**Kick-off: guide robot for reception areas**

Shopping centres, hospitals and museums want help at the door. We will build a self-driving guide robot for them: a friendly bellboy figure that greets visitors, leads them to their destination and holds up a two-faced advertising display. Operators lease small fleets through our dealers, whose technicians service them on site with hand tools. Plan for 1,500 a year. This is a mid-priced product, so cost matters, but visitors stand right next to it and it must look finished.

**Size**
- No taller than 1,600 mm and no deeper than 600 mm. It passes a 700 mm opening.
- Pictures of at least 19 inches on both faces, centred 1,100 to 1,400 mm above the floor.
- At most 85 kg.

**Driving**
- Dry indoor floors, 1.2 m/s, turning on the spot.
- Ramps of 1:12 and door sills of 8 mm.
- If power fails or someone presses stop, it halts within 1 m from full speed on the level, and it stays put on the ramp. Stopping must not depend on software alone.
- One person can push a dead robot out of the way.

**Power**
- 48 V, 135 W on average, 7 hours between charges.
- It charges itself within 6 hours at our existing station. The station's two contacts meet the robot's back 101 and 123 mm above the floor and supply 4.5 A.

**The public**
- A visitor may push the display with 90 N from any side. Nothing may break, and the robot should not fall.
- A hand leans on the hat with 150 N. A foot meets the front with 300 N.
- A touch of 20 N on the front, above floor level, stops the drive.
- No cable shows outside.

**Service**
- A complete drive comes out without removing body panels. Computer and battery can be changed on site.

Processes and suppliers are open.

## Design

## What the brief asks of the base

I design for 70 kg, or 687 N. The display is centred at 1,235 mm, so a 90 N push makes an overturning moment of 90 × 1.235 = 111 N m. That moment, on a base narrow enough for a 700 mm opening, governs the layout.

On a 1:12 ramp the climb takes 57 N and rolling about 14 N. With wheels of 85 mm radius, that is 71 × 0.085 / 2 = 3.0 N m each.

## Standing up to a push

Two driven wheels on the centre line let the robot turn on the spot. The castors keep it upright. They can swivel on a circle of 200 mm radius inside the base. The centre of mass is estimated 9 mm ahead of the axle, and a castor's 20 mm trail can shorten its lever. The forces below hold for a level robot; they fall once it leans on its sprung drives.

| Castors | Result |
|---|---|
| One ahead, one behind | Sideways, only the sprung wheels hold it. Their 12 mm travel lets the display sway 77 mm |
| Four, at 45° | Forward lever 112 mm: tips at 687 × 0.112 / 1.235 = 62 N |
| **Six: ahead, behind, 44° and 127° to each side** | Forward lever 171 mm: 95 N |

The castors are bolted rigidly to the chassis and the drives are sprung. Springing the castors instead would let the tall body rock.

## Getting grip from light springs

At the foot of a 1:12 ramp the wheels must drop about 8 mm between the castors. Each drive therefore hangs on a swing arm that lets its tyre drop 12 mm and rise 12 mm between rubber buffers. The spring gives 3.9 N/mm × 20 mm = 78 N. With the drive's own weight, the tyre load is about 123 N.

An 8 mm sill stops the front castor first. As it starts to climb, the robot rests on it, the rearmost castor and the tyres. With levers in mm from the rear castor's contact, the front one carries (687 × 229 − 246 × 220) / 418 = 247 N. It needs 1.08 times that to climb, or 267 N. Drives on vertical guides would grip with only 2 × 123 × 0.5 = 123 N, which fails. I put the arm's pivot ahead of the wheel instead, 95 mm up and 105 mm forward. Each newton of thrust then adds 0.9 N of tyre load and takes 0.47 N off the front castor. The sill now needs 267 / (1 + 1.08 × 0.47) = 177 N, and the grip rises to 224 N.

The price is that braking unloads the tyres by the same ratio, which limits braking to about 85 N.

## Drive and brake on one axle

| Drive | Result |
|---|---|
| Inline gearmotor | About 120 mm long; 87 mm is free between wheel and battery strap |
| **Gearless hub motor** | Fits inside the 170 mm tyre; no gear noise |

The motor gives 6 N m rated and 15 N m peak. The ramp needs 3.0 N m and the sill 177 × 0.085 / 2 = 7.5 N m. At 135 rpm it runs 1.2 m/s. Two 6003 bearings carry the hub on a fixed hollow axle, through which the leads leave.

Each wheel has a 4 N m spring-applied brake that closes when its supply is lost. The pair could give 94 N, and grip allows 85 N. That is enough to hold the 57 N of the ramp, and it stops the robot in 1.2² × 70 / (2 × 85) = 0.6 m. A pull knob under the stop button lifts both brakes by cable, so a dead robot can be pushed.

## Holding the display

A single mast behind the head would stand about 300 mm behind the present position. With a display group of about 10 kg, it would move the centre of mass back by 10 × 300 / 70 = 43 mm. I run two tubes through the figure's arms instead, which also hides the cables.

Each tube is 25 × 2 mm stainless steel, with a section modulus of 770 mm³. If all 90 N fell on one tube, the moment at its shoulder socket would be 90 × 0.876 = 79 N m, or 102 MPa if taken wholly as bending. The 5 mm hole for the tube's pin, just inside the socket, leaves about 630 mm³, which makes 125 MPa. Annealed 304 yields at about 205 MPa. The sockets stand on bent steel ramps on the body deck, so the shells carry none of this.

## Materials and processes at 1,500 a year

Thermoformed shells would need every boss and screw well glued in. Moulded ABS has them in one piece, and the volume can carry the tools.

| Pieces | Material | Process and what it asks |
|---|---|---|
| Chassis, decks, bulkhead, shoulder ramps | S235 | Laser cut, bent, powder coated; threads in thick plate, clinch nuts in thin |
| Trays, brackets, straps | DC01 | Laser cut, bent, zinc plated |
| Swing arm, axle block, pivot posts | 6061-T6 | Sawn bar, milled, turned or reamed |
| Hub, side cover | A356 | Gravity die cast, seats turned |
| Axle | C45 | Turned, then milled |
| Tubes | 304 | One bend, polished |
| Display frame | 5052-H32 | Laser cut flat |
| Sockets, clamps, saddles | 6063-T6 | Sawn extrusion |
| Body, head, hat, display shells | ABS | Moulded with draft; mostly 3 mm walls, mostly painted |
| Lenses, eyes, bow tie, light rings | PC | Moulded |
| Tyre; bumper ribs | Natural rubber; EPDM | Compression moulded |

Bought parts include motors, brakes, castors, battery, driver, computer, sensors, screens and the rubber safety edge.

## Power and stopping

A 48 V, 12 Ah pack lasts 576 / 135 = 4.3 hours. I take 20 Ah: 960 / 135 = 7.1 hours. On the dock the screens go dark and the robot draws 0.5 A, so 4.0 A is left and the pack fills in 5 hours.

The stop button has two separate contacts. One drops the drive contactor and the other the brakes. Each also feeds its own stop input on the motor driver.

## Seeing and feeling ahead

The lidar looks out of a slot between base and skirt. The harness rises behind it through a closed section, which leaves about 245° of view, less the shadows of two 12 mm posts. To the rear there is only an ultrasonic pair, so the robot reverses slowly, and only to dock or to back off after a touch. Sound can miss a foot or a child's hand, so before release the back needs a switching edge at the floor that stops reversing. To clear the rear castor's swing the edge must stand out past the contacts, so these must move out too, and the whole be tried at the station.

An edge at the floor can't feel a hand at the contacts, where grip would allow a push of about 85 N. Over the last 0.3 m to the dock the motor driver must therefore be set to hold the robot to 0.05 m/s and each motor to 1.5 N m. That is 2 × 1.5 / 0.085 = 35 N in all, against 14 N of rolling. Whether it closes the contacts and spares a caught hand is to be tested at the station too.

A switching edge guards the floor line. Above it floats a bumper on four springs. Together they hold about 13 N at rest and 15 N at the switches' 1 mm of pretravel, before the switches' own force.

## Cables, assembly and service

Power rises through one arm tube, and video and USB through the other. The motor leads have slack at the swing arms.

Assembly runs upward: chassis and swing arms, nose, decks, skirt, arms, head, display. The drives go in from below, then the battery from behind. The base's rear, the wheel arches and the hatch come last.

With the base on a trestle, a drive drops out after two M8 screws, its leads and its brake cable. The computer sits behind a hatch. The battery is slower: wheel arches, rear base shell and power panel come off first.

## Check against the brief

| Target | Verdict |
|---|---|
| Height, depth, opening | Met: 1,450 high, about 533 deep from safety edge to hat, 580 wide; depth to be measured again with the wider, longer base and back edge |
| Pictures | Met: 21.5 inch, centred at 1,235 mm |
| Mass 85 kg | To be weighed: 70 kg design mass; a parts estimate gives 75, and the larger pack, wider base and back edge add to it |
| 1.2 m/s, 1:12 ramp, turning on the spot | Met by calculation: 135 rpm, 3.0 of the motor's 6 N m on the ramp, and both driven wheels on the centre line |
| 8 mm sill | To be tested: at a friction of 0.5 the front castor climbs, but the tyres' own climb needs √(85² − 77²) / 77 = 0.47 of it, and pulling the castors along takes more, so the tyre must be shown to grip better than 0.5, or be changed for one that does. A 20 mm sill needs a ramp |
| Stop within 1 m | 0.6 m plus the brake's closing time; to be tested. The button cuts contactor and brakes without software |
| Stay on the ramp | Met at a friction of 0.5: 85 N against 57 N |
| Push a dead robot | Met: brakes release without power, which leaves about 14 N of rolling on the level |
| 7 hours | Missed as the pack ages, and to be tested: 7.1 from a new pack drained fully, which leaves no margin; an aged pack will fall short. Before release it must grow to 24 Ah, about 1.8 kg more, for which room must be found; 7 hours take 945 / 1152 = 82% of it, so the pack must be changed before it ages below that |
| Charge in 6 hours | Met after 7 hours' work: 945 / 48 = 19.7 Ah take 19.7 / 4.0 = 4.9, through contacts at 101 and 123 mm. From empty, to be tested: a 24 Ah pack takes 24 / 4.0 = 6, with nothing to spare for the slower end of the charge, so the robot must draw less than 0.5 A on the dock |
| 90 N on the display, strength | Tubes met; whole load path to be tested |
| 90 N, staying upright | **Missed sideways**: the lever is 150 mm, or 130 with castors turned inward, so it tips at 72 to 83 N. Diagonal pushes near 90 N can tip it too. Forward is missed too: leaning until the drives reach their drop buffers, by 12 / 180 = 0.067, shifts a centre of mass even 0.2 m up by 13 mm, and only 171 − 162 = 9 are to spare. Backward to be worked out with the lean, and tested |
| Hat 150 N, front 300 N | To be tested |
| Touch of 20 N | To be tested with the switches: they may take 20 − 15 = 5 N together, or the springs must be softer. The bumper ends 185 mm up; whether the front above it must feel a touch is to be asked of the buyer |
| No visible cable | Met: every lead runs inside the shells, the slot's closed section or the arm tubes, except the safety edge's, which is hidden behind that edge under the base |
| Finished look | To be judged on the first painted mouldings; the front shells are screwed from inside |
| Service | Computer and battery met, though the battery is slow to reach. The drive is missed until its leads have plugs, and its brake cable a coupling, that come down through the wheel opening with it, and then to be tested |
| Mid price | Not costed: parts, tools and assembly must be priced before release |

The sideways shortfall comes from the wheels, which stand where a side castor would be needed. Before release the base must grow wider, and its front castor move further ahead, at the expense of the small footprint: with the castors turned inward, the lever must be at least 90 × 1.235 / 687 = 0.162 m on every side. What the lean on the sprung drives and the estimated centre of mass add to that must be worked out, the push and sill sums redone, and the push tried from every side.

None of the changes called for here is in the model yet: it still has the smaller base, the 20 Ah pack and the charging contacts in their old place, and it lacks the back's switching edge, the plugs on the drive leads and the coupling in the brake cable.

design.py (build123d, millimetres) builds the pieces and their assembly, and ends with product, the parts list, where each made piece names the folder of its shop programs. Its other words: bodies: what moves as one, the first standing still; joins: how the copies of a body hold; joints: a tree, each at 0 in the pose drawn; stops: copies that meet at the end of a range; couples: gears, screws, belts and cables; followers: pushed along until they touch; rolls: how it runs on the floor; springs: their two ends; cables: drawn only; order: each copy with the way it comes from, and how far; show: about six seconds of the product at work; along: threaded on before the wire is fixed; yearly: how many are made in a year; spec: the ratings, loads, sizes and flows of such a product; drives: what moves each axis. Part 1 of 5:

FILE: design.py
"""Guide robot: two braked hub drives on sprung swing arms and six castors under a bellboy figure that holds up a two-faced display."""

from functools import cache
from math import asin, atan2, cos, degrees, hypot, radians, sin, sqrt, tan

from build123d import *


# The face looks along -y. Azimuths run from the face toward +x. Heights are above the floor.
HEIGHT = 1450
WALL, LINER, BOND, SEAM, DRAFT = 3, 1.5, 0.1, 0.2, 1  # mouldings: wall, backing flange, glue line, half a seam, draft
FINE_DRAFT = 0.6  # on bosses, windows and the pads that fill them
LIP = 3  # lap between a front and a rear shell
SLAB, PLATE, DECK, TRAY = 7.94, 4.76, 3.04, 1.9  # sheet gauges
CLEAR = {3: 3.4, 4: 4.5, 5: 5.5, 6: 6.6, 8: 9}  # clearance holes, ISO 273 medium
PITCH = {3: 0.5, 4: 0.7, 5: 0.8, 6: 1, 8: 1.25}
WELL_BORE, WELL_WALL, WELL_FLOOR = 9, 2, 2.4  # screw wells
INSERTS = {3: (5, 0.5, 6), 4: (6.5, 0.8, 8)}  # self-tapping inserts: outer thread, its pitch, length
BOSS, PILOT = {2.9: 6, 3: 9, 4: 11}, {2.9: 2.3, 3: 4.5, 4: 5.9}  # for thread-forming screws and for the inserts
STANDOFF_D, CLINCH_SHANK = {3: 4.2, 4: 7.1}, 0.9
CLINCH_NUTS = {3: (4.2, 6.3, 1.5), 4: (5.4, 7.9, 2), 5: (6.4, 8.7, 2), 6: (8.7, 11, 4)}  # hole, outside, height
CLINCH = {size: nut[0] for size, nut in CLINCH_NUTS.items()}

# Frame, from the floor up
CHASSIS_Z, CHASSIS_R = 62, 233
PILLAR_L, POST_L, COLUMN_L = 140, 48, 165
CHASSIS_TOP = CHASSIS_Z + SLAB
DECK_Z = CHASSIS_TOP + PILLAR_L
DECK_TOP, DECK_R = DECK_Z + PLATE, 222
BODY_Z = DECK_TOP + POST_L
BODY_TOP, BODY_R = BODY_Z + PLATE, 236
NECK_Z = BODY_TOP + COLUMN_L
NECK_TOP, NECK_R = NECK_Z + DECK, 162
LOWER_TRAY_Z = NECK_TOP + COLUMN_L
UPPER_TRAY_Z = LOWER_TRAY_Z + TRAY + COLUMN_L
# What differs between the face and the back is listed by side: -1 and 1.
TRAY_HALF, TRAY_SCREW_X, TRAY_DROP, TRAY_SCREW_DROP = {-1: 86, 1: 60}, {-1: 78, 1: 52}, 35, 27
TRAY_REACH = {LOWER_TRAY_Z: {-1: 158, 1: 168}, UPPER_TRAY_Z: {-1: 182, 1: 185}}
BULKHEAD_Y, BULKHEAD_W, BULKHEAD_FLANGE_W, BULKHEAD_FLANGE = 188, 252, 176, 42
SHELL_SCREW_X, SHELL_SCREW_Z, SHELL_STANDOFF = 110, {-1: (79, 199), 1: (84, 196)}, 20
PILLAR_X, PILLAR_BAR, POWER_PANEL_Y, POWER_PANEL_PLAY = 128, 16, BULKHEAD_Y - SHELL_STANDOFF, 2.5

# Base
BASE_R, BASE_BELLY_Z, BASE_BARREL, BASE_ROUND = 250.5, 175, 600, 9
BASE_BOTTOM, BASE_TOP, BASE_MOUTH_R, BASE_CROWN = 48, 229, 226, 8
TRIM_T, TRIM_TOP, TRIM_AZ, TRIM_SEAM_AZ = 2, 66, 50, 56
BUMPER_R, BUMPER_TOP, BUMPER_BOTTOM, BUMPER_EAR_Z, BUMPER_EAR_X, BUMPER_END_R = 251, 185, 90, 72, 210, 100  # its ends are hollowed about the light rings
BUMPER_GAP, BUMPER_END_GAP, BUMPER_ROUND, BUMPER_EAR_ROUND = 2, 8, 4, 17
RECESS_X, RECESS_Y, RECESS_WALL = 215, -103, 2  # the channel in the base that each end of the bumper lies in
BUMPER_NOTCH_X, BUMPER_NOTCH = 66, (12, 1.5)  # in the base, over the bumper
BUMPER_TRAVEL, BUMPER_BOSS_Y, MULLION_Y, MULLION_W = 4, 209, 225.5, 30
STIFFENER_R, STIFFENER_AZ, STIFFENER_T, STIFFENERS = 230, 62, (1.3, 2), (-21.5, -11.5, 11.5, 21.5)  # behind the bumper, about its middle
RIB_Z, RIB_H, RIB_PROUD, RIB_AZ, RIB_CAP_AZ, RIB_WALL = (111, 174), 17, 13, 61, 64.5, 2
BUMPER_MID = sum(RIB_Z) / 2
SONAR_Z, SONAR_PITCH, SONAR_D = 207, 26, 16
RANGER_X, RANGER_WINDOW = (158, 174), (8, 14)
LENS_X, LENS_Y, LENS_Z, LENS_ROUND = (132, 197), -170, (66.5, 84.5), 14
RING_Z, RING_D, CAP_D, ARCH_R, ARCH_FLARE = 126, 134, 104, 78, 24
TUB_FLOOR_X, RING_FACE_X, CAP_FACE_X, LAMP_RING_R = 228, 239, 247, 58.5
ARCH_SCREWS, ARCH_BRACKET_W, ARCH_FOOT_X = [(-15, 0), (15, 0)], 50, 210  # under the wheel cap
EDGE_R, EDGE_AHEAD, EDGE_Z, EDGE_END_Y, CARRIER_R = 253, 22, (24, 47), 62, 238
RAIL, EDGE_CHAMBER = (4, 20), (9, 17)
COVER_T, COVER_STANDOFF, COVER_R = 3, 16, BASE_MOUTH_R - 0.5
COVER_Z = DECK_Z + COVER_STANDOFF
LIDAR_Y, LIDAR_D, LIDAR_HOLE = -108, 72, 88
SLOT_COVER_R, SLOT_COVER_Y, SLOT_COVER_FLANGE = 215, 30, 24
SERVICE_X, SERVICE_Y, SERVICE_Z = 80, 216, 112  # main switch and charging socket, with the dock's contacts between them
DOCK_FACE, DOCK_FACE_Y = (90, 46), 249

# Skirt, collar and head: radius and height along each outline, from the top down
SKIRT_TOP, COLLAR_TOP = NECK_TOP + WALL, 494
SKIRT = [(171.5, SKIRT_TOP), (217.5, 342), (245, 252)]
COLLAR = [(167, COLLAR_TOP), (168.5, 466), SKIRT[0]]
SKIRT_MOUTH_R, COLLAR_SCREW_R = 140, 151
HATCH, HATCH_Y, HATCH_GAP = [(150, 270), (110, 405)], 197, 0.4  # half width and height at its foot and top
HATCH_SCREW_X, HATCH_SCREW_Z, HATCH_SEAT_Y, HATCH_BRACKET_W = 96, (300, 370), 160, 24
TIE_Y, TIE_Z, TIE_KNOT, TIE_WING_X, TIE_WING_H = -159, 466, (20, 22), (14, 70), 32
HEAD_Z, HEAD_R = 690, 221
CHEEK_ANGLE, CHEEK = 11, [(181, 532), (167, COLLAR_TOP + SEAM)]  # the sphere ends so far below its middle
EYE_X, EYE_Y, EYE_Z, EYE_SIZE = 108, -186, 713, (12, 66)
SMILE_X, SMILE_Y, SMILE_Z, SMILE_W = 51, -198, (611, 590), 10.5
STOP_Z, STOP_Y = 672, 211
RELEASE_Z, RELEASE_D, RELEASE_KNOB_D, RELEASE_TRAVEL = 581, 16, 26, 16  # the pull knob that lifts the brakes
SPEAKER_X, SPEAKER_Z, SPEAKER_Y, SPEAKER_D, SPEAKER_EARS = 88, 660, 176, 57, 72

# Hat: heights along its own axis, from the head's centre
HAT_TILT = 15
HEAD_RIM_H, BAND_H, BAND_R = 121, (114, 150), (197, 206)
CROWN_H, CROWN_R, CROWN_ROUND = 262, (207, 197), 4
BROW_W, BROW_H, BROW_FACE_Y = 72, (123, 148), 198
BROW_SCREW_H = 157
PANEL, PANEL_BODY, PANEL_GLASS, PANEL_WELL = (250, 170), (230, 150, 9), 3, 16  # 10.1 inch touch panel
MICROPHONES, MICROPHONE_Y, SPRUE_HOLE = (140, 12, 4), -130, 10
CROWN_SCREWS = [(x, y) for x in (-32, 32) for y in (-100, 100)]

# Arms and display
HAND_R, HAND_REACH, HAND_Z, ARM_RISE, ARM_SWEEP, ARM_SEAM = 46, 251, 425, 41, 14.5, 0.35
ARM_HOLE, ARM_CROSSING = 38, 68  # where a tube passes the skirt, so far in from the hand
TUBE_D, TUBE_WALL, TUBE_BEND, TUBE_ARM = 25, 2, 50, 155
TUBE_X, TUBE_Y = HAND_REACH * cos(radians(ARM_SWEEP)), -HAND_REACH * sin(radians(ARM_SWEEP))
DISPLAY_Z, DISPLAY_HALF, DISPLAY_T, DISPLAY_EDGE = 1235, (290, 204), 72, 22
DISPLAY_ARCS, DISPLAY_CORNER, BEZEL = (1800, 2600), 53, 31
GLASS_T, PICTURE, LCD = 3, (480, 272), (496, 292, 11)  # 21.5 inch panel
LCD_EARS, LCD_BOSS = [(x, y) for x in (-190, 190) for y in (-153, 153)], 9
DISPLAY_BOSSES, DISPLAY_WELLS = ([(x, k * y) for x in (-130, 130) for k in (-1, 1)] for y in (157.5, 183))  # in the front and the rear half
TAPE_T, TAPE_W, TAPE_L = 1.1, 12, (450, 220)  # 0.4 of thermal movement at each end of a glass shears it by 38%
VENT, VENT_Y, VENT_ROW = (2.5, 10), 183, (9, 8, 68)  # pitch, number and middle of a row
PORT, PORT_Y = (40, 14), -125  # the oval cover in the right edge
FACE_CAMERA_Y, FACE_LENS_D, FACE_WINDOW_D, MARKER_LENS_D = 157, 8, 10, 20
BUMP = [(190, 62, 27), (203, 42, 24), (208, 28, 22), (212.5, 22.5, 20.5), (HEIGHT - DISPLAY_Z, 18, 17)]  # height, half width, half depth

# Hub drive, along its axle from the tyre's middle, outward
TRACK, TYRE_R, TYRE_W = 386, 85, 44
HUB_R, HUB_HALF, FLANGE_R, FLANGE_T, MAGNET_R, HUB_BOSS_R, COVER_BOSS_R = 74, 19, 78, 4, 65, 23, 26
HUB_PCD, HUB_THREAD = 139, 10
BEARING, BEARING_Z = (17, 35, 10), (10, -33)  # 6003-2RS
STATOR_R, STACK, STATOR_SEAT, STATOR_Z, SLOTS, POLES = 58.5, 20, 20, (-2, 9.5), 27, 30
AXLE_COLLAR, AXLE_D, AXLE_PITCH, AXLE_FLATS, AXLE_END, AXLE_BORE, AXLE_BORE_Z = 22, 16, 1.5, 14, -90, 10, -14
LEAD_SLOT, KEY, KEY_Z, KEY_DEPTH = (7, -20, -3.5), (5, 5, 10), 4, 3  # DIN 6885 key
ENCODER_RING, ENCODER_HEAD, ENCODER_SEAT, ENCODER_GAP = (68, 52, 2), (14, 9), 1, 0.6
BRAKE_D, BRAKE_L, BRAKE_PCD, BRAKE_LEAD_AT, BRAKE_DISC, BRAKE_DISC_Z, BRAKE_SQUARE = 88, 21, 56, (37, 12), (78, 4), -32.5, 44
LEVER_R, LEVER_W, LEVER_T, LEVER_SWING, CABLE_STOP = 60, 10, 4, 15, (34, 40)  # the brake's hand release

# Suspension and castors
# Each drive trails on a swing arm, whose pivot stands 95 over the floor and 105 ahead of the tyre. So each newton of thrust adds 0.9 to the tyre's load, and each
# newton of braking takes 0.9 off it. The springs can therefore be light, and leave two thirds of the weight on the castors.
SWING_X, SWING_BAR, PIVOT_Y, PIVOT_Z, PIVOT_PIN = 131, (70, 25), -105, 95, (10, 60)
SWING_UNDER, SWING_NOSE_Y, SWING_MITRE, SWING_KNEE_Y, SWING_TAIL_Y = 82, -128, 30, -45, 62
PIVOT_BAR, PIVOT_BUSH, PIVOT_PLAY, PIVOT_SPIGOT, PIVOT_STUD = 20, (12, 11, 18, 1), 0.2, (9, 6.5), 17  # the bush: seat, shank, flange and its thickness
BLOCK_W, BLOCK_T, BLOCK_UNDER, BLOCK_TOP = 62, 30, 20, 34  # the last two from the axle
BLOCK_SCREW_Y, BLOCK_THREAD, DOWEL_Y, DOWEL = 14.5, 19, 25, (5, 16)
SPRING_WIRE, SPRING_D, SPRING_COILS, SPRING_FREE = 2.5, 25, 9, 78  # 3.9 N/mm, 78 N; with the drive's own weight 123 N a tyre
SPRING_SEAT, DROP_BUFFER, BUMP_BUFFER, BUFFER_STUD, DROP_BUFFER_Y, BUMP_BUFFER_Y = (19, 6), (20, 6), (25, 40), 6, -62, 40
CASTOR_R, CASTOR_W, CASTOR_TRAIL, CASTOR_PLATE, CASTOR_HOLES = 25, 20, 20, (52, 3), 38
CASTOR_CIRCLE_R, CASTOR_AZ = 200, (0, 44, -44, 127, -127, 180)

# Where things stand on the decks
FRONT_POST_XY, REAR_POST_XY, POST_D, COLUMN_XY = (168, -57), (130, 110), 12, (45, 95)
COLUMN_AF, COLUMN_STUD = 17, 16
HARNESS_Y, HARNESS_D, TRAY_HARNESS_Y, TRAY_HARNESS_D = 90, 60, 45, 48
BATTERY, BATTERY_PAD, PAD_SQUEEZE, STRAP_W, STRAP_YS = (160, 270, 122), (80, 60, 7), 2, 40, (-45, 105)
CONTROL_BOARD, POWER_BOARD, BOARD_T, BOARD_STANDOFF = (130, 84), (150, 66), 1.6, 10
CONTROL_AT, POWER_BOARD_Z, CONTACTOR_AT, DRIVER_Z = (-125, 54), 162, (-122, 98), 134
RANGER_AZ, LAMP_AZ, LAMP_LUG_R, SENSOR_LUG_R, SENSOR_NOTCH = 41.6, 41.5, 217, 190, (50, 197)
COMPUTER_AT, CONVERTER_AT, FUSE_AT, HOST_Y, VOICE_Y = (0, 168), (168, 52), (98, 62), -35, -30
CLAMP_W, CLAMP_L, CLAMP_T, CLAMP_SCREWS = 52, 50, 15, [(x, y) for x in (-19, 19) for y in (-15, 15)]
SHOULDER_AT, RAMP_W, RAMP_FOOT = 125, 62, 28  # the socket's middle, along the arm from the hand
SOCKET_BORE, SOCKET_SLIT, TUBE_PIN, TUBE_PIN_Y, TUBE_PIN_R = 25.2, 3, (5, 8), 17, 16.5  # stock tube of 25 +-0.1 has 0.1 to 0.3 of play
SOCKET_FOOT, SOCKET_SCREWS, PINCH_SCREWS = (29, 10), [(-22, y) for _, y in CLAMP_SCREWS[:2]], CLAMP_SCREWS[2:]
FRAME_HALF, TUBE_END_Y, DISPLAY_CLAMP_YS = (270, 166), 90, (-115, 60)
HAT_BRACKET_W, BROW_BACK_Y, DEPTH_CAMERA, DEPTH_CAMERA_Y = 90, 172, (120, 26, 30), -122
GUIDE_HEX, GUIDE_DS, GUIDE_STUD, GUIDE_HOLE = (12, 3), (8, 6), 7, 6.8

LOW = (Align.CENTER, Align.CENTER, Align.MIN)
HIGH = (Align.CENTER, Align.CENTER, Align.MAX)
SIDES = (1, -1)


def toward(point, way):
    """A plane at the point whose z runs the given way."""
    return Plane(origin=point, z_dir=way, x_dir=(0, 1, 0) if abs(way[0]) > 0.99 else Vector(1, 0, 0) - Vector(way).normalized() * Vector(way).normalized().X)


def polar(r, azimuth):
    return r * sin(radians(azimuth)), -r * cos(radians(azimuth))


def turned(profile, blended=(), radius=1.5):
    """A solid about z from (radius, z) corners, some of them blended."""
    with BuildPart() as solid:
        with BuildSketch(Plane.XZ) as section:
            Polygon(*profile, align=None)
            if blended:
                fillet([section.vertices().sort_by_distance((*corner, 0))[0] for corner in blended], radius)
        revolve(axis=Axis.Z)
    return solid.part


def block(x, y, z):
    """A box between two values on each axis."""
    return Solid.make_box(max(x) - min(x), max(y) - min(y), max(z) - min(z), Plane((min(x), min(y), min(z))))


def peg(plane, d, length, start=0, draft=DRAFT):
    """A round that widens by its draft along the plane's z."""
    at = plane.offset(start)
    return Solid.make_cone(d / 2, d / 2 + length * tan(radians(draft)), length, at) if draft else Solid.make_cylinder(d / 2, length, at)


def drafted(size, radius, z0, z1, draft=DRAFT):
    """A rounded rectangle that has its size at z0 and widens toward z1."""
    grow = abs(z1 - z0) * tan(radians(draft))
    with BuildPart() as solid:
        for z, more in ((z0, 0), (z1, grow)):
            with BuildSketch(Plane.XY.offset(z)):
                RectangleRounded(size[0] + 2 * more, size[1] + 2 * more, radius + more)
        loft(ruled=True)
    return solid.part


def tapered(outline, y, reach, grow=0, widens=1):
    """Prisms along y through a window's outline, which has its size at y. They widen toward the body's axis, or away from it if widens is -1."""
    way = widens * (1 if y > 0 else -1)
    faces = (Pos(0, y - way * reach) * outline(grow + reach * tan(radians(FINE_DRAFT)))).faces()
    return [Solid.extrude_taper(face if face.normal_at().Y * way > 0 else -face, (0, 2 * way * reach, 0), FINE_DRAFT) for face in faces]


def well_posts(seats, inside, bore=WELL_BORE):
    """The outsides of screw wells, from their seats to the wall."""
    return [peg(seat, bore + 2 * WELL_WALL, 90) & inside for seat in seats]


def well_pockets(seats, bore=WELL_BORE, hole=CLEAR[4]):
    return [peg(seat, bore, 90, WELL_FLOOR) + peg(seat, hole, 2 * WELL_FLOOR, -1, 0) for seat in seats]


def bosses(seats, body, size=4):
    """Bosses for inserts, from their seats to the wall, cored down to the wall's level. body: the shell's solid at a depth under its outside."""
    return [(peg(seat, BOSS[size], 60, draft=FINE_DRAFT) & body(WALL / 2)) - (peg(seat, PILOT[size], 60, draft=-FINE_DRAFT) & body(WALL + 0.2)) for seat in seats]


def skin(outline, inset=0, past=0):
    """A smooth solid about z inside an outline of (radius, z) points, from the top down: one arc through the first three, then tangent arcs. It runs on by past at both ends."""
    arcs = [Edge.make_three_point_arc(*outline[:3])]
    for point in outline[3:]:
        arcs.append(Edge.make_tangent_arc(arcs[-1] @ 1, arcs[-1] % 1, point))

    def spot(arc, u, more=0):
        point = arc @ u + (arc % u).cross(Vector(0, 0, 1)) * inset
        return arc.arc_center + (point - arc.arc_center).rotate(Axis.Z, degrees(more / arc.radius) * (1 if (arc @ u - arc.arc_center).cross(arc % u).Z > 0 else -1))

    ends = [spot(arcs[0], 0, -15), *[spot(arc, 1) for arc in arcs[:-1]], spot(arcs[-1], 1, 15)]
    with BuildPart() as solid:
        with BuildSketch(Plane.YZ):
            with BuildLine():
                for arc, start, end in zip(arcs, ends, ends[1:]):
                    ThreePointArc(start, spot(arc, 0.5), end)
                Polyline(ends[-1], (0, ends[-1].Y), (0, ends[0].Y), ends[0])
            make_face()
            with Locations((0, outline[-1][1] - past)):
                Rectangle(1000, outline[0][1] - outline[-1][1] + 2 * past, align=(Align.CENTER, Align.MIN), mode=Mode.INTERSECT)
        revolve(axis=Axis.Z)
    return solid.part


def half(side, gap=SEAM):
    """All that lies on one side of the plane y = 0, beyond the gap."""
    return block((-400, 400), (side * gap, side * 400), (-400, 1000))


def lap(body, insets, trim, y0, y1):
    """A strip of a shell's section at the side seam, between two depths under the skin, drawn out from y0 to y1."""
    cut = Face.make_rect(900, 2400, Plane.XZ.offset(-y0))
    rim = ((body(insets[0]) & cut) - (body(insets[1]) & cut)) & trim
    return [Solid.extrude(face, (0, y1 - y0, 0)) for face in rim.faces()]


def lip(body, trim):
    return lap(body, (WALL / 2 + 0.1, WALL - 0.1), trim, -1, LIP)


def rebate(body):
    return lap(body, (WALL / 2 - 0.1, WALL + 1), half(1, -1), -SEAM, LIP + SEAM)


def folded(path, t, radius):
    """The section of a bent sheet about the middle line through these corners."""
    points = [Vector(*p) for p in path]
    ways = [(b - a).normalized() for a, b in zip(points, points[1:])]
    turns = list(zip([ways[0], *ways], [*ways, ways[-1]]))
    shifts = [Vector(0, 0, 1).cross(a + b) * (t / 2 / (1 + a.dot(b))) for a, b in turns]
    with BuildSketch() as section:
        with BuildLine():
            Polyline(*[p + s for p, s in zip(points, shifts)], *[p - s for p, s in zip(points, shifts)][::-1], close=True)
        make_face()
        for p, s, (a, b) in list(zip(points, shifts, turns))[1:-1]:
            inward = s if a.cross(b).Z > 0 else -s
            fillet(section.vertices().sort_by_distance(p + inward)[0], radius)
            fillet(section.vertices().sort_by_distance(p - inward)[0], radius + t)
    return section.sketch


def holes(plane, spots, d, depth=60):
    """Round holes square to a plane, reaching the depth to each side of it."""
    return [peg(plane.shift_origin(plane.from_local_coords(spot)), d, 2 * depth, -depth, 0) for spot in spots]


def drilled(plane, d, depth):
    """A blind hole against the plane's z, with the drill's point."""
    return plane * turned([(0, 0), (d / 2, 0), (d / 2, -depth), (0, -depth - 0.3 * d)])


def tapped(plane, size, depth):
    """A blind thread, drilled three pitches deeper."""
    r, core, end = size / 2, (size - PITCH[size]) / 2, depth + 3 * PITCH[size]
    return plane * turned([(0, 0), (r, 0), (r, -depth), (core, -depth), (core, -end), (0, -end - 0.6 * core)])


def reamed(plane, d, depth):
    """A blind seat for a pin, drilled 1 deeper."""
    r, core = d / 2, round(d - 0.2, 1) / 2
    return plane * turned([(0, 0), (r, 0), (r, -depth), (core, -depth), (core, -depth - 1), (0, -depth - 1 - 0.6 * core)])


def mirrored(*spots):
    return [(s * x, y) for x, y in spots for s in SIDES]


# ---------------------------------------------------------------- base shells

def barrel_r(z, inset=0, radius=BASE_R, belly=BASE_BELLY_Z):
    return radius - BASE_BARREL + sqrt((BASE_BARREL - inset) ** 2 - (z - belly) ** 2)


@cache
def base_body(inset=0, radius=BASE_R, belly=BASE_BELLY_Z):
    """The barrel of the base, with its rounded shoulder and slightly crowned top."""
    top = lambda r: BASE_TOP - inset - (r - BASE_MOUTH_R) * tan(radians(BASE_CROWN))
    wall = [(barrel_r(z, inset, radius, belly), z) for z in (BASE_BOTTOM - 15, belly, top(barrel_r(BASE_TOP, inset, radius, belly)))]
    with BuildPart() as body:
        with BuildSketch(Plane.XZ) as section:
            with BuildLine():
                ThreePointArc(*wall)
                Polyline(wall[2], (BASE_MOUTH_R - 15, top(BASE_MOUTH_R - 15)), (0, top(BASE_MOUTH_R - 15)), (0, wall[0][1]), wall[0])
            make_face()
            fillet(section.vertices().sort_by_distance((*wall[2], 0))[0], BASE_ROUND - inset)
        revolve(axis=Axis.Z)
    return body.part


def base_rims():
    """What the base wall keeps: all above its bevelled lower edge and outside the mouth for the top cover."""
    return turned([(BASE_MOUTH_R, BASE_BOTTOM - 1), (BASE_R + 10, BASE_BOTTOM + 4), (BASE_R + 10, BASE_TOP + 10), (BASE_MOUTH_R, BASE_TOP + 10)])


def sector(z0, z1, azimuth):
    """A wedge of the base between two heights, to the azimuth on each side of the face; its edges flare outward."""
    flare = 1.2
    with BuildPart() as wedge:
        with BuildSketch(Plane.XZ.rotated((0, 0, -90 - azimuth))):
            Polygon((BASE_R - 30, z0 + flare), (BASE_R + 24, z0 - flare), (BASE_R + 24, z1 + flare), (BASE_R - 30, z1 - flare), align=None)
        revolve(axis=Axis.Z, revolution_arc=2 * azimuth)
    return wedge.part


def bumper_outline(gap=0, end_gap=0):
    """The room of the bumper: its ends follow the wheel arches, and an ear hangs down at each, beside the lamps."""
    low, high, r = BUMPER_EAR_Z - gap, BUMPER_TOP + gap, BUMPER_END_R - end_gap
    with BuildPart() as pad:
        add(sector(low, high, 80))
        with BuildSketch(Plane.YZ) as flank:
            with Locations((0, (low + high) / 2)):
                Rectangle(300, high - low + 1.6, align=(Align.MAX, Align.CENTER))
            with Locations((0, RING_Z)):
                Circle(r, mode=Mode.SUBTRACT)
                Rectangle(2 * r, RING_Z, align=(Align.CENTER, Align.MAX), mode=Mode.SUBTRACT)
            fillet([flank.vertices().sort_by_distance((0, z, 0))[0] for z in (0, 2 * high)], BUMPER_ROUND + gap)
        extrude(amount=300, both=True, mode=Mode.INTERSECT)
        with BuildSketch(Plane.XZ):
            with Locations((0, BUMPER_BOTTOM - gap - 40)):
                RectangleRounded(2 * (BUMPER_EAR_X - gap), 80, BUMPER_EAR_ROUND - gap)
        extrude(amount=300, mode=Mode.SUBTRACT)
    return pad.part


def lens_outline(grow=0, side=1):
    with BuildSketch(Plane.XZ) as lens:
        with Locations((side * sum(LENS_X) / 2, sum(LENS_Z) / 2)):
            Rectangle(LENS_X[1] - LENS_X[0] + 2 * grow, LENS_Z[1] - LENS_Z[0] + 2 * grow)
        corners = lens.vertices().sort_by_distance((side * 2 * LENS_X[1], 2 * LENS_Z[1], 0))
        fillet(corners[0], LENS_ROUND + grow)
        fillet([v for v in lens.vertices() if any((Vector(v) - Vector(c)).length < 0.01 for c in corners[1:])], max(1.5 + grow, 1.5))
    return lens.sketch


WHEEL_HOLE = RING_D + 2 * TRIM_T + 1.2


def base_half(side):
    with BuildPart() as shell:
        add(base_body())
        add(base_body(WALL), mode=Mode.SUBTRACT)
        add(base_rims(), mode=Mode.INTERSECT)
        add(half(side), mode=Mode.INTERSECT)
        if side < 0:
            add(lip(base_body, base_rims()))
        else:
            add(rebate(base_body), mode=Mode.SUBTRACT)
        with BuildSketch(Plane.YZ):
            with Locations((0, RING_Z)):
                Circle(WHEEL_HOLE / 2)
        extrude(amount=300, both=True, mode=Mode.SUBTRACT)
    return shell.part


def shell_seats(side):
    return [toward((s * SHELL_SCREW_X, side * BULKHEAD_Y, z), (0, side, 0)) for s in SIDES for z in SHELL_SCREW_Z[side]]


def sonar_outline(grow=0):
    with BuildSketch(Plane.XZ) as openings, Locations(*mirrored((SONAR_PITCH / 2, SONAR_Z))):
        Circle(SONAR_D / 2 + grow)
    return openings.sketch


def ranger_outline(grow=0):
    with BuildSketch(Plane.XZ) as openings, Locations(*mirrored(*[(x, SONAR_Z) for x in RANGER_X])):
        RectangleRounded(*[v + 2 * grow for v in RANGER_WINDOW], 1.5 + grow)
    return openings.sketch


def dock_outline(grow=0):
    with BuildSketch(Plane.XZ) as opening, Locations((0, SERVICE_Z)):
        RectangleRounded(*[v + 2 * grow for v in DOCK_FACE], 5 + grow)
    return opening.sketch


def notch_outline(grow=0):
    with BuildSketch(Plane.XZ) as notches, Locations(*mirrored((BUMPER_NOTCH_X, BUMPER_TOP + BUMPER_GAP))):
        RectangleRounded(BUMPER_NOTCH[0] + 2 * grow, 2 * (BUMPER_NOTCH[1] + grow), 1 + grow)
    return notches.sketch


def lens_prism(grow=0, side=1):
    return tapered(lambda more: lens_outline(more, side), LENS_Y, 50, grow)[0]


def mullion(inset=0, width=MULLION_W):
    """A strut behind the bumper that ties the lower band of the base's front to the upper"""
    low, high, taper = BUMPER_BOTTOM - BUMPER_GAP - WALL + inset, BUMPER_TOP + BUMPER_GAP + WALL - inset, 0.5
    with BuildPart() as strut:
        for y, more in ((WALL - MULLION_Y - inset, -taper), (-BASE_R - 5, 0)):
            with BuildSketch(Plane.XZ.offset(-y)), Locations((0, (low + high) / 2)):
                Rectangle(width + 2 * more, high - low + 2 * more)
        loft(ruled=True)
    return strut.part


def outboard(inset=0):
    """All that lies outside the back of a channel's floor, on both sides."""
    with BuildPart() as flanks:
        with BuildSketch():
            Polygon(*[(RECESS_X + inset + (y - RECESS_Y) * tan(radians(DRAFT)), y) for y in (0, -BASE_R)], (300, -BASE_R), (300, 0), align=None)
            mirror(about=Plane.YZ)
        extrude(amount=BASE_TOP)
    return flanks.part


def recess(wall=RECESS_WALL, inset=0):
    """The channels at the bumper's ends, grown by so much of their walls."""
    return bumper_outline(BUMPER_GAP + wall, BUMPER_END_GAP + wall) & outboard(inset)


SERVICE_SEATS = [toward((s * SERVICE_X, SERVICE_Y, SERVICE_Z), (0, 1, 0)) for s in SIDES]
SERVICE_BORE, SERVICE_HOLE = 32, 19.2
SERVICE_BORES = [peg(seat, SERVICE_BORE, 90) for seat in SERVICE_SEATS]


@cache
def make_base_front():
    with BuildPart() as shell:
        add(base_half(-1))
        add(bosses(shell_seats(-1), base_body))
        add(recess() & base_body(WALL / 2))
        floors = (outboard() - outboard(RECESS_WALL)) & half(1, RECESS_Y)
        add(bumper_outline(BUMPER_GAP, BUMPER_END_GAP) - floors, mode=Mode.SUBTRACT)
        add((mullion() & base_body(WALL / 2)) - mullion(WALL, 2 * MULLION_W))
        add(tapered(sonar_outline, -BASE_R, 15, 0.4, -1) + tapered(ranger_outline, -183, 25, 0, -1) + [lens_prism(0, s) for s in SIDES], mode=Mode.SUBTRACT)
        add(tapered(notch_outline, WALL - BASE_R, 15, 0, -1), mode=Mode.SUBTRACT)
    return shell.part


@cache
def make_base_rear():
    """The back of the base: it has windows for dock, main switch, charging socket and sonar, and nothing is wired to it"""
    with BuildPart() as shell:
        add(base_half(1))
        add(well_posts(shell_seats(1), base_body(WALL / 2)) + well_posts([seat.offset(1) for seat in SERVICE_SEATS], base_body(WALL / 2), SERVICE_BORE))
        add(well_pockets(shell_seats(1)) + SERVICE_BORES, mode=Mode.SUBTRACT)
        add(tapered(dock_outline, BASE_R, 20, 1, -1) + tapered(sonar_outline, BASE_R, 15, 0.4, -1), mode=Mode.SUBTRACT)
    return shell.part


def bumper_body(inset=0):
    return base_body(inset, BUMPER_R, BUMPER_MID)


GUIDE_SEATS = [toward((s * SHELL_SCREW_X, -BUMPER_BOSS_Y, z), (0, -1, 0)) for s in SIDES for z in RIB_Z]
FINGER_SEATS = [toward((s * SHELL_SCREW_X, -BUMPER_BOSS_Y, BUMPER_MID), (0, -1, 0)) for s in SIDES]


@cache
def make_bumper():
    with BuildPart() as bumper:
        add(bumper_body())
        add(bumper_body(WALL), mode=Mode.SUBTRACT)
        add(bumper_outline(), mode=Mode.INTERSECT)
        tip, root = (t / 2 for t in STIFFENER_T)
        with BuildSketch(Plane.XZ.rotated((0, 0, -90 - STIFFENER_AZ))), Locations(*[(0, BUMPER_MID + z) for z in STIFFENERS]):
            Polygon((STIFFENER_R, -tip), (BUMPER_R - WALL + 1, -root), (BUMPER_R - WALL + 1, root), (STIFFENER_R, tip), align=None)
        revolve(axis=Axis.Z, revolution_arc=2 * STIFFENER_AZ)
        # four bosses take the inserts of the guide pins, two press the switches
        add([peg(seat, BOSS[4], 30) & bumper_body(WALL / 2) for seat in GUIDE_SEATS + FINGER_SEATS])
        add([peg(seat, PILOT[4], 30, draft=-FINE_DRAFT) & bumper_body(WALL) for seat in GUIDE_SEATS + FINGER_SEATS], mode=Mode.SUBTRACT)
    return bumper.part


def rib_body(inset=0, back=0):
    """The upper rib: a round bead on the bumper with a thicker cap at each end."""
    z, root = RIB_Z[1], barrel_r(RIB_Z[1], 0, BUMPER_R, BUMPER_MID)
    with BuildPart() as rib:
        for start, arc, more in ((-RIB_AZ - 1, 2 * RIB_AZ + 2, 0), (RIB_AZ, RIB_CAP_AZ - RIB_AZ, 1.2), (-RIB_CAP_AZ, RIB_CAP_AZ - RIB_AZ, 1.2)):
            short, length = degrees(inset / root) * bool(more), RIB_PROUD + more + 12 + back - inset
            with BuildSketch(Plane.XZ.rotated((0, 0, start + short - 90))):
                with Locations((root + RIB_PROUD + more - inset - length / 2, z)):
                    SlotOverall(length, RIB_H + 2 * more - 2 * inset)
            revolve(axis=Axis.Z, revolution_arc=arc - 2 * short)
        tips = [f for f in rib.faces().filter_by(GeomType.PLANE) if abs(f.normal_at().Z) < 0.1 and abs(degrees(atan2(f.center().X, -f.center().Y))) > RIB_CAP_AZ - 1]
        fillet([e for f in tips for e in f.edges()], 5 - inset)
    return rib.part


@cache
def make_bumper_rib():
    with BuildPart() as rib:
        add(rib_body())
        add(rib_body(RIB_WALL), mode=Mode.SUBTRACT)
        add(bumper_body(-BOND), mode=Mode.SUBTRACT)
    return rib.part


def trim_skin():
    return base_body(-BOND - TRIM_T) - base_body(-BOND)


@cache
def make_lower_trim():
    with BuildPart() as trim:
        add(trim_skin())
        add(sector(BASE_BOTTOM + 0.5, TRIM_TOP, TRIM_AZ - 0.1), mode=Mode.INTERSECT)
    return trim.part


def wheel_plane(x):
    return toward((x, 0, RING_Z), (1, 0, 0))


def trim_seams(depth):
    """A groove across each foot of an arch."""
    y = polar(barrel_r(TRIM_TOP), TRIM_SEAM_AZ)[1]
    return [block((0, 300), (s * y - 0.5, s * y + 0.5), (0, RING_Z)) - base_body(depth - BOND - TRIM_T) for s in SIDES]


@cache
def make_wheel_arch():
    """The grey arch over a wheel, with the tub for the light ring."""
    with BuildPart() as arch:
        with BuildSketch(Plane.YZ.offset(100)) as outline:
            with Locations((0, RING_Z)):
                Circle(ARCH_R)
                Rectangle(2 * ARCH_R, RING_Z - TRIM_TOP, align=(Align.CENTER, Align.MAX))
            with Locations((0, TRIM_TOP)):
                Rectangle(2 * BASE_R, TRIM_TOP - BASE_BOTTOM - 0.5, align=(Align.CENTER, Align.MAX))
            fillet([v for v in outline.vertices() if abs(abs(v.X) - ARCH_R) < 0.01 and abs(v.Y - TRIM_TOP) < 0.01], ARCH_FLARE)
        extrude(amount=200)
        add(trim_skin(), mode=Mode.INTERSECT)
        add(sector(0, BASE_TOP, 90 - TRIM_AZ - 0.1).rotate(Axis.Z, 90), mode=Mode.INTERSECT)
        add(trim_seams(0.5), mode=Mode.SUBTRACT)
        add(peg(wheel_plane(TUB_FLOOR_X - TRIM_T), RING_D + 2 * TRIM_T, 40) & base_body(-TRIM_T / 2))
        add(peg(wheel_plane(TUB_FLOOR_X), RING_D, 40), mode=Mode.SUBTRACT)
        add(holes(wheel_plane(TUB_FLOOR_X), ARCH_SCREWS, CLEAR[4], 5) + holes(wheel_plane(TUB_FLOOR_X), [(0, LAMP_RING_R)], RING_CONTACT_D + 2, 5), mode=Mode.SUBTRACT)
    return arch.part


RING_RISE, RING_CATCH = RING_FACE_X - TUB_FLOOR_X - BOND, 3.4
CAP_RISE, CAP_CREST, BARB, TONGUE, SLIT = CAP_FACE_X - TUB_FLOOR_X, 2.8, 0.75, (6, 10.5), 1.6  # three tongues hook under the ring


@cache
def make_light_ring():
    """A diffusing channel over the ring of lamps; the cap catches under its inner wall."""
    out, bore, t = RING_D / 2 - 0.3, CAP_D / 2 + 0.25, 2
    with BuildPart() as ring:
        with BuildSketch(Plane.XZ):
            Polygon((out, 0), (out - 0.3, RING_RISE), (bore + 0.15, RING_RISE), (bore, RING_CATCH), (bore + 1.5, RING_CATCH),
                    (bore + 1.7, RING_RISE - t), (out - t - 0.3, RING_RISE - t), (out - t, 0), align=None)
        revolve(axis=Axis.Z)
    return ring.part


def cap_body(inset=0):
    r, top = CAP_D / 2 - inset, CAP_RISE - inset
    return turned([(0, 0), (r - 0.2, 0), (r, CAP_CREST), (r - 0.2, top), (0, top)], [(r - 0.2, top)], 2.5)


@cache
def make_wheel_cap():
    """Stands on the tub's floor and hides the arch's screws. Its ramps let it go on with about 45 N and come off with 65."""
    r, t, (wide, high) = CAP_D / 2, 2, TONGUE
    hook = [(r - 1, 0), (r - 0.2, 0), (r + BARB, CAP_CREST - 0.6), (r + BARB, CAP_CREST), (r - 0.1, CAP_CREST + 1.2), (r - 1, CAP_CREST + 1.2)]
    barb = turned(hook) & block((-r - 1, 0), (0.3 - wide / 2, wide / 2 - 0.3), (0, high))
    with BuildPart() as cap:
        add(cap_body())
        add(turned([(0, 0), (r - 1.7, 0), (r - t - 0.1, CAP_RISE - t), (0, CAP_RISE - t)], [(r - t - 0.1, CAP_RISE - t)], 0.6), mode=Mode.SUBTRACT)
        with PolarLocations(0, 3):
            add(barb)
        for azimuth in (0, 120, 240):
            with BuildSketch(Plane.YZ.rotated((0, 0, azimuth))), Locations(*mirrored(((wide + SLIT) / 2, high / 2))):
                Trapezoid(SLIT + 0.4, high, 90 - DRAFT)
            extrude(amount=-CAP_D, mode=Mode.SUBTRACT)
    return cap.part


def inset_pad(body, prism, backing):
    """A pad that fills a window flush, on a flange that is bonded behind the wall. prism: the window's shape, grown by so much."""
    with BuildPart() as pad:
        add([part & (body(WALL + BOND) - body(WALL + BOND + LINER)) for part in backing])
        add([part & (body(0) - body(WALL + LINER / 2)) for part in prism(-0.25)])
        add([part & body(2) for part in prism(-2.2)], mode=Mode.SUBTRACT)
    return pad.part


@cache
def make_right_lens():
    return inset_pad(base_body, lambda grow: [lens_prism(grow)], [lens_prism(2.2)])


@cache
def make_left_lens():
    with BuildPart() as lens:
        add(make_right_lens())
        mirror(about=Plane.YZ, mode=Mode.REPLACE)
    return lens.part


def slot_cover_body(inset=0, z0=0, z1=BODY_Z - SEAM - COVER_Z - COVER_T):
    with BuildPart() as body:
        for z in (z0, z1):
            less = inset - z * tan(radians(DRAFT))
            with BuildSketch(Plane.XY.offset(z)) as plan:
                Circle(SLOT_COVER_R - less)
                split(bisect_by=Plane.XZ.offset(-SLOT_COVER_Y - less), keep=Keep.BOTTOM)
                fillet(plan.vertices(), max(10 - less, 5))
        loft(ruled=True)
    return body.part


SLOT_COVER_SCREWS = mirrored((100, SLOT_COVER_Y + 13), (90, 180))


@cache
def make_slot_cover():
    """Closes the rear part of the lidar's slot, where the harness rises."""
    with BuildPart() as cover:
        add(slot_cover_body())
        add(slot_cover_body(WALL, WALL, 50), mode=Mode.SUBTRACT)
        add(slot_cover_body(SLOT_COVER_FLANGE, -1, 10), mode=Mode.SUBTRACT)
        with Locations(*SLOT_COVER_SCREWS):
            Cylinder(CLEAR[3] / 2, 3 * WALL, mode=Mode.SUBTRACT)
    return cover.part


# ---------------------------------------------------------------- skirt, collar, arms

@cache
def skirt_body(inset=0, past=0):
    return skin(SKIRT, inset, past)


def arm_plane(side):
    """At the hand's centre: z runs out along the arm, y is as near to upright as it can be."""
    out = Vector(side * TUBE_X, TUBE_Y, 0).normalized()
    return Plane(origin=(side * TUBE_X, TUBE_Y, HAND_Z), x_dir=Vector(0, 0, 1).cross(out), z_dir=out * cos(radians(ARM_RISE)) + Vector(0, 0, sin(radians(ARM_RISE))))


ARM_HOLES = [toward((s * 160, *tuple(arm_plane(s).offset(-ARM_CROSSING).origin)[1:]), (s, 0, 0)) for s in SIDES]
COLLAR_SCREWS = [polar(COLLAR_SCREW_R, a) for a in (45, 135, 225, 315)]
COLLAR_SEATS = [Plane((x, y, SKIRT_TOP)) for x, y in COLLAR_SCREWS]


def skirt_room(inset=WALL):
    return skirt_body(inset, 1) & block((-300, 300), (-300, 300), (0, SKIRT_TOP - inset))


def hatch_outline(grow=0):
    with BuildSketch(Plane.XZ) as hatch:
        Polygon(*[(s * x, z) for s in SIDES for x, z in HATCH[::s]], align=None)
        fillet(hatch.vertices(), 12)
        offset(amount=grow)
    return hatch.sketch


def hatch_prism(grow=0):
    return tapered(hatch_outline, HATCH_Y, 110, grow, -1)[0]


HATCH_SEATS = [toward((s * HATCH_SCREW_X, HATCH_SEAT_Y, z), (0, 1, 0)) for s in SIDES for z in HATCH_SCREW_Z]


@cache
def make_hatch():
    """Opens the back of the skirt, for computer, converter, fuse box, control board and their plugs"""
    with BuildPart() as hatch:
        add(skirt_body())
        add(skirt_room(), mode=Mode.SUBTRACT)
        add(hatch_prism(-HATCH_GAP), mode=Mode.INTERSECT)
        add(well_posts(HATCH_SEATS, skirt_body(WALL / 2)))
        add(well_pockets(HATCH_SEATS), mode=Mode.SUBTRACT)
    return hatch.part


@cache
def make_skirt():
    with BuildPart() as skirt:
        add(skirt_body())
        add(skirt_room(), mode=Mode.SUBTRACT)
        with BuildSketch(Plane.XY.offset(NECK_TOP)):
            Circle(SKIRT_MOUTH_R)
            with Locations(*COLLAR_SCREWS):
                Circle(CLEAR[4] / 2)
        extrude(amount=WALL + 1, both=True, mode=Mode.SUBTRACT)
        add([peg(seat, ARM_HOLE, 80) for seat in ARM_HOLES] + [hatch_prism()], mode=Mode.SUBTRACT)
    return skirt.part


@cache
def collar_body(inset=0, past=0):
    return skin(COLLAR, inset, past)


def collar_room(inset=WALL):
    return collar_body(inset, 1) & block((-300, 300), (-300, 300), (0, COLLAR_TOP - inset))


def tie_outline(grow=0):
    """The bow tie: a knot between two wings that swell outward."""
    x0, x1, h, nose = TIE_WING_X[0] - grow, TIE_WING_X[1] + grow, TIE_WING_H / 2 + grow, 4.5 + grow
    with BuildSketch(Plane.XZ.shift_origin((0, 0, TIE_Z))) as tie:
        with BuildLine():
            for s in SIDES:
                ThreePointArc((x0, s * nose), ((x0 + x1) / 2, s * (h - 2)), (x1, s * (h - 1)))
            Line((x0, nose), (x0, -nose))
            Line((x1, h - 1), (x1, 1 - h))
        make_face()
        fillet(tie.vertices().group_by(Axis.X)[-1], 6 + grow)
        fillet(tie.vertices().group_by(Axis.X)[0], 5 + grow)
        mirror(about=Plane.YZ)
        RectangleRounded(TIE_KNOT[0] + 2 * grow, TIE_KNOT[1] + 2 * grow, 5 + grow)
    return tie.sketch


def tie_prisms(grow=0, widens=1):
    return tapered(tie_outline, TIE_Y, 25, grow, widens)


@cache
def make_collar():
    with BuildPart() as collar:
        add(collar_body())
        add(collar_room(), mode=Mode.SUBTRACT)
        with BuildSketch(Plane.XY.offset(COLLAR_TOP)):
            Circle(SKIRT_MOUTH_R)
            with BuildSketch(mode=Mode.ADD):  # the flange is cut back to pass the depth camera
                Circle(COLLAR[0][0] - WALL - 1)
                Rectangle(2 * TIE_WING_X[1], 200, align=(Align.CENTER, Align.MAX), mode=Mode.INTERSECT)
        extrude(amount=WALL + 1, both=True, mode=Mode.SUBTRACT)
        add(well_posts(COLLAR_SEATS, collar_room(WALL / 2)))
        add(well_pockets(COLLAR_SEATS), mode=Mode.SUBTRACT)
        add(tie_prisms(0, -1), mode=Mode.SUBTRACT)
    return collar.part


def tie_flange(grow=0):
    with BuildSketch(Plane.XZ.shift_origin((0, 0, TIE_Z))) as flange:
        RectangleRounded(2 * (TIE_WING_X[1] + grow), TIE_WING_H + 2 * grow, 2 + grow)
    return flange.sketch


@cache
def make_bow_tie():
    return inset_pad(collar_body, tie_prisms, tapered(tie_flange, TIE_Y, 25, 4))

SLEEVE_L, SPIGOT, HAND_BORE, BEAD_CORD = 110, 4, 25.4, 5
BEAD_R = (TUBE_D + BEAD_CORD) / 2 - 0.2
BEAD_Z = sqrt((HAND_R + BEAD_CORD / 2) ** 2 - BEAD_R ** 2)
SPIGOT_R = sqrt((HAND_R - WALL) ** 2 - SPIGOT ** 2) - BOND
UPRIGHT = Plane(origin=(0, 0, 0), x_dir=(1, 0, 0), z_dir=(0, cos(radians(ARM_RISE)), sin(radians(ARM_RISE))))  # the tube, seen from the hand


def sleeve_seams(length):
    """The seam along the top and the underside of an arm."""
    with BuildPart() as seams:
        for s in SIDES:
            with BuildSketch(), Locations((0, s * HAND_R)):
                RegularPolygon(ARM_SEAM, 4)
            extrude(amount=length, dir=(0, s * tan(radians(DRAFT)), -1))
    return seams.part


@cache
def make_sleeve():
    flare = SLEEVE_L * tan(radians(DRAFT))
    with BuildPart() as sleeve:
        with BuildSketch(Plane.XZ):
            Polygon((HAND_R + flare, -SLEEVE_L), (HAND_R, -BOND), (SPIGOT_R + 0.1, -BOND), (SPIGOT_R, SPIGOT), (SPIGOT_R - 2, SPIGOT), (SPIGOT_R - 1.8, -WALL),
                    (HAND_R - WALL, -WALL), (HAND_R - WALL + flare, -SLEEVE_L), align=None)
        revolve(axis=Axis.Z)
        add(sleeve_seams(SLEEVE_L + 1), mode=Mode.SUBTRACT)
        add(arm_plane(1).location.inverse() * skirt_body(-0.3, 10), mode=Mode.SUBTRACT)
    return sleeve.part


@cache
def make_hand(bored=True):
    with BuildPart() as hand:
        with BuildSketch(Plane.XZ):
            Circle(HAND_R)
            Rectangle(HAND_R, HAND_R, align=Align.MIN, mode=Mode.INTERSECT)
        revolve(axis=Axis.Z)
        with BuildSketch(), Locations((0, HAND_R)):  # the seam over the hand
            RegularPolygon(ARM_SEAM, 4)
        revolve(axis=Axis.X, mode=Mode.SUBTRACT)
        Sphere(HAND_R - WALL, mode=Mode.SUBTRACT)
        if bored:
            add(peg(UPRIGHT, HAND_BORE, 30, HAND_R - 12, 0), mode=Mode.SUBTRACT)
    return hand.part


@cache
def make_hand_ring():
    """A bead that hugs the tube and covers the gap where it leaves the hand."""
    with BuildPart() as bead:
        Torus(BEAD_R, BEAD_CORD / 2)
    return bead.part


# ---------------------------------------------------------------- head and hat, about the head's centre

HAT = Rot(-HAT_TILT, 0, 0)


@cache
def head_body(inset=0, past=0, side=-1):
    ball = [(HEAD_R * cos(radians(a)), HEAD_R * sin(radians(a))) for a in (60, 20, -CHEEK_ANGLE)]
    return skin(ball + [(r, z - HEAD_Z) for r, z in CHEEK], inset, past).rotate(Axis.Z, 180 * (side > 0))


def head_rims():
    """What the head's wall keeps: all between its bevelled lower edge and the rim inside the hat band."""
    r, z = CHEEK[-1][0], CHEEK[-1][1] - HEAD_Z
    return turned([(0, z), (r - 6, z), (r + 54, z + 7), (300, z + 7), (300, 300), (0, 300)]) - HAT * block((-400, 400), (-400, 400), (HEAD_RIM_H, 500))


def head_seats(side):
    return [toward((s * TRAY_SCREW_X[side], side * reach[side], z - TRAY_SCREW_DROP - HEAD_Z), (0, side, 0)) for z, reach in TRAY_REACH.items() for s in SIDES]


def head_half(side):
    with BuildPart() as shell:
        add(head_body(0, 1, side))
        add(head_body(WALL, 2, side), mode=Mode.SUBTRACT)
        add(half(side), mode=Mode.INTERSECT)
        add(head_rims(), mode=Mode.INTERSECT)
        if side < 0:
            add(lip(head_body, block((-300, 300), (-9, 9), (CHEEK[-1][1] - HEAD_Z + 3, HEAD_RIM_H))))
        else:
            add(rebate(lambda inset: head_body(inset, 2)), mode=Mode.SUBTRACT)
    return shell.part


def eye_outline(grow=0, side=1):
    with BuildSketch(Plane.XZ) as eye:
        with Locations((side * EYE_X, EYE_Z - HEAD_Z)):
            SlotOverall(EYE_SIZE[1] + 2 * grow, EYE_SIZE[0] + 2 * grow, rotation=90)
    return eye.sketch


def smile_outline(grow=0):
    ends, middle = (z - HEAD_Z for z in SMILE_Z)
    with BuildSketch(Plane.XZ) as smile:
        SlotArc(Edge.make_three_point_arc((-SMILE_X, ends), (0, middle), (SMILE_X, ends)), SMILE_W + 2 * grow)
    return smile.sketch


def eye_prisms(grow=0, widens=1, side=1):
    return tapered(lambda more: eye_outline(more, side), EYE_Y, 25, grow, widens)


def smile_prisms(grow=0, widens=1):
    return tapered(smile_outline, SMILE_Y, 25, grow, widens)


def grille_outline(grow=0):
    with BuildSketch(Plane.XZ) as grille, Locations(*mirrored((SPEAKER_X, SPEAKER_Z - HEAD_Z))), GridLocations(0, 8, 1, 6):
        SlotOverall(44 + 2 * grow, 3 + 2 * grow)
    return grille.sketch


STOP_SEAT, STOP_BORE, STOP_HOLE = toward((0, STOP_Y, STOP_Z - HEAD_Z), (0, 1, 0)), 48, 22.3  # IEC 60947-5-1 hole for a 22 mm operator
RELEASE_Y = TRAY_REACH[LOWER_TRAY_Z][1]
RELEASE_WELL, RELEASE_HOLE = toward((0, RELEASE_Y + 1, RELEASE_Z - HEAD_Z), (0, 1, 0)), RELEASE_KNOB_D + 4
SPEAKER_SEATS = [toward((s * SPEAKER_X, SPEAKER_Y, SPEAKER_Z - HEAD_Z + k * SPEAKER_EARS / 2), (0, 1, 0)) for s in SIDES for k in SIDES]


@cache
def make_face_shell():
    with BuildPart() as shell:
        add(head_half(-1))
        add(bosses(head_seats(-1), head_body))
        add(eye_prisms(0, -1) + eye_prisms(0, -1, -1) + smile_prisms(0, -1), mode=Mode.SUBTRACT)
    return shell.part


def head_pockets():
    return well_pockets(head_seats(1)) + well_pockets([STOP_SEAT], STOP_BORE, STOP_HOLE) + well_pockets([RELEASE_WELL], STOP_BORE, RELEASE_HOLE)


@cache
def make_head_rear():
    """The back of the head, with wells for the stop button and the brakes' release knob, and two speaker grilles"""
    with BuildPart() as shell:
        add(head_half(1))
        add(tapered(grille_outline, 195, 25, 0, -1), mode=Mode.SUBTRACT)
        inside = head_body(WALL / 2, 0, 1)
        add(bosses(SPEAKER_SEATS, lambda inset: head_body(inset, 0, 1), 3) + well_posts(head_seats(1), inside) + well_posts([STOP_SEAT, RELEASE_WELL], inside, STOP_BORE))
        add(head_pockets(), mode=Mode.SUBTRACT)
    return shell.part


@cache
def make_right_eye():
    return inset_pad(head_body, eye_prisms, eye_prisms(4))


@cache
def make_left_eye():
    with BuildPart() as eye:
        add(make_right_eye())
        mirror(about=Plane.YZ, mode=Mode.REPLACE)
    return eye.part


@cache
def make_smile():
    return inset_pad(head_body, smile_prisms, smile_prisms(4))


@cache
def make_hat_band():
    (h0, h1), (r0, r1), t, floor = BAND_H, BAND_R, 2.5, 3.2
    seat, spigot = sqrt(HEAD_R ** 2 - h0 ** 2) + 0.2, CROWN_R[0] - WALL - 0.7
    slope = (r1 - r0) / (h1 - h0)
    with BuildPart() as band:
        with BuildSketch(Plane.XZ):
            Polygon((seat, h0), (r0, h0), (r1, h1), (spigot + 0.4, h1), (spigot, h1 + SPIGOT), (spigot - 1.4, h1 + SPIGOT), (spigot - 1.6, h1 - (r1 - t - spigot + 1.6) / slope),
                    (r0 - t + floor * slope, h0 + floor), (seat, h0 + floor), align=None)
        revolve(axis=Axis.Z)
        add(Pos(0, -BROW_FACE_Y) * drafted((BROW_W + 0.6, 60), 2, BROW_H[0] - 0.3, h1 + 10, FINE_DRAFT), mode=Mode.SUBTRACT)
    return band.part


def crown_body(inset=0, past=0):
    h0, (r0, r1) = BAND_H[1] + BOND, CROWN_R
    r = lambda h: r0 + (r1 - r0) * (h - h0) / (CROWN_H - h0) - inset
    with BuildPart() as body:
        with BuildSketch(Plane.XZ) as section:
            Polygon((0, h0 - past), (r(h0 - past), h0 - past), (r(CROWN_H - inset), CROWN_H - inset), (0, CROWN_H - inset), align=None)
            fillet(section.vertices().sort_by_distance((r1, CROWN_H, 0))[0], CROWN_ROUND - inset)
        revolve(axis=Axis.Z)
    return body.part


def panel_recess(grow=0):
    """The two steps in the crown for the touch panel's glass and body"""
    return [drafted([v + play + 2 * grow for v in size[:2]], 8 + grow, CROWN_H - depth - grow, CROWN_H + 1) for size, play, depth in ((PANEL, 1, PANEL_GLASS + BOND), (PANEL_BODY, 4, PANEL_WELL))]


HAT_SEAT_H = CROWN_H - PANEL_WELL - WALL
CROWN_SEATS = [Plane((x, y, HAT_SEAT_H)) for x, y in CROWN_SCREWS]


@cache
def make_hat_crown(bored=True):
    with BuildPart() as crown:
        add(crown_body())
        add(crown_body(WALL, 1).cut(*panel_recess(WALL)), mode=Mode.SUBTRACT)
        add(well_posts(CROWN_SEATS, crown_body(WALL / 2)))
        add(panel_recess() + well_pockets(CROWN_SEATS), mode=Mode.SUBTRACT)
        with BuildSketch(Plane.XY.offset(CROWN_H)):
            with Locations((75, 0)):
                RectangleRounded(44, 90, 8)
            if bored:  # where the sprue stood
                Circle(SPRUE_HOLE / 2)
            with Locations(*[(x, MICROPHONE_Y) for x in (-60, -20, 20, 60)]):  # microphone ports
                Circle(1)
        extrude(amount=-PANEL_WELL - 2 * WALL, mode=Mode.SUBTRACT)
    return crown.part


# ---------------------------------------------------------------- display, about its centre, z toward the viewer

def cushion(inset, z=0):
    """The display's outline: four bowed sides with round corners."""
    (a, b), (top, flank) = [v - inset for v in DISPLAY_HALF], DISPLAY_ARCS
    y = b - a * a / (2 * top)
    x = a - y * y / (2 * flank)
    with BuildSketch(Plane.XY.offset(z)) as outline:
        with BuildLine():
            for s in SIDES:
                ThreePointArc((s * x, -s * y), (s * a, 0), (s * x, s * y))
                ThreePointArc((s * x, s * y), (0, s * b), (-s * x, s * y))
        make_face()
        fillet(outline.vertices(), DISPLAY_CORNER - inset / 2)
    return outline.sketch


@cache
def display_body(inset=0, past=0):
    """Half of the housing: its edge is a quarter of an ellipse, and the camera's bump rises from its top."""
    wide, deep, start = DISPLAY_EDGE - inset, DISPLAY_T / 2 - inset, radians(4)
    turns = [start + (radians(84) - start) * k / 6 for k in range(7)]
    rise = lambda t: -past + (deep + past) * (sin(t) - sin(start)) / (sin(turns[-1]) - sin(start))
    with BuildPart() as bump:
        for y, a, b in BUMP:
            with BuildSketch(Plane.XZ.offset(inset - y)):
                Ellipse(a - inset, b - inset)
        loft()
        split(bisect_by=Plane.XY.offset(-past))
    with BuildPart() as body:
        loft([cushion(inset + wide * (cos(start) - cos(t)) / (cos(start) - cos(turns[-1])), rise(t)) for t in turns])
        add(bump.part)
    return body.part


LEDGE_Z = DISPLAY_T / 2 - GLASS_T - TAPE_T
BOSS_SEATS, DISPLAY_SEATS = ([Plane((x, y, DECK / 2)) for x, y in spots] for spots in (DISPLAY_BOSSES, DISPLAY_WELLS))
PORT_TURN = Rot(0, 0, 90)  # from the cover's own axes to the display's


def glass_recess(grow=0):
    return Solid.extrude(cushion(BEZEL - 1 - grow, LEDGE_Z - grow).face(), (0, 0, 10))


def port_outline(grow=0):
    with BuildSketch(Plane.XZ) as port, Locations((PORT_Y, 0)):
        SlotOverall(*[v + 2 * grow for v in PORT])
    return port.sketch


def port_prisms(grow=0):
    return tapered(port_outline, 8 - DISPLAY_HALF[0], 7.5, grow)


@cache
def port_body(inset=0):
    """Both halves of the housing, in the cover's axes."""
    with BuildPart() as body:
        add(PORT_TURN.inverse() * display_body(inset))
        mirror(about=Plane.XY)
    return body.part


@cache
def make_port_cover():
    return inset_pad(port_body, port_prisms, port_prisms(2.5))


def display_notches(side):
    """Half-round seats at the parting, for the two tubes, the marker camera and the oval cover."""
    port = PORT_TURN * port_prisms()[0]
    return [*[peg(toward((s * TUBE_X, -DISPLAY_HALF[1], 0), (0, 1, 0)), TUBE_D + 0.6, 45, draft=0) for s in SIDES],
            peg(toward((0, BUMP[2][0], 0), (0, 1, 0)), MARKER_LENS_D + 0.6, 20, draft=0), port if side < 0 else port.rotate(Axis.Y, 180)]
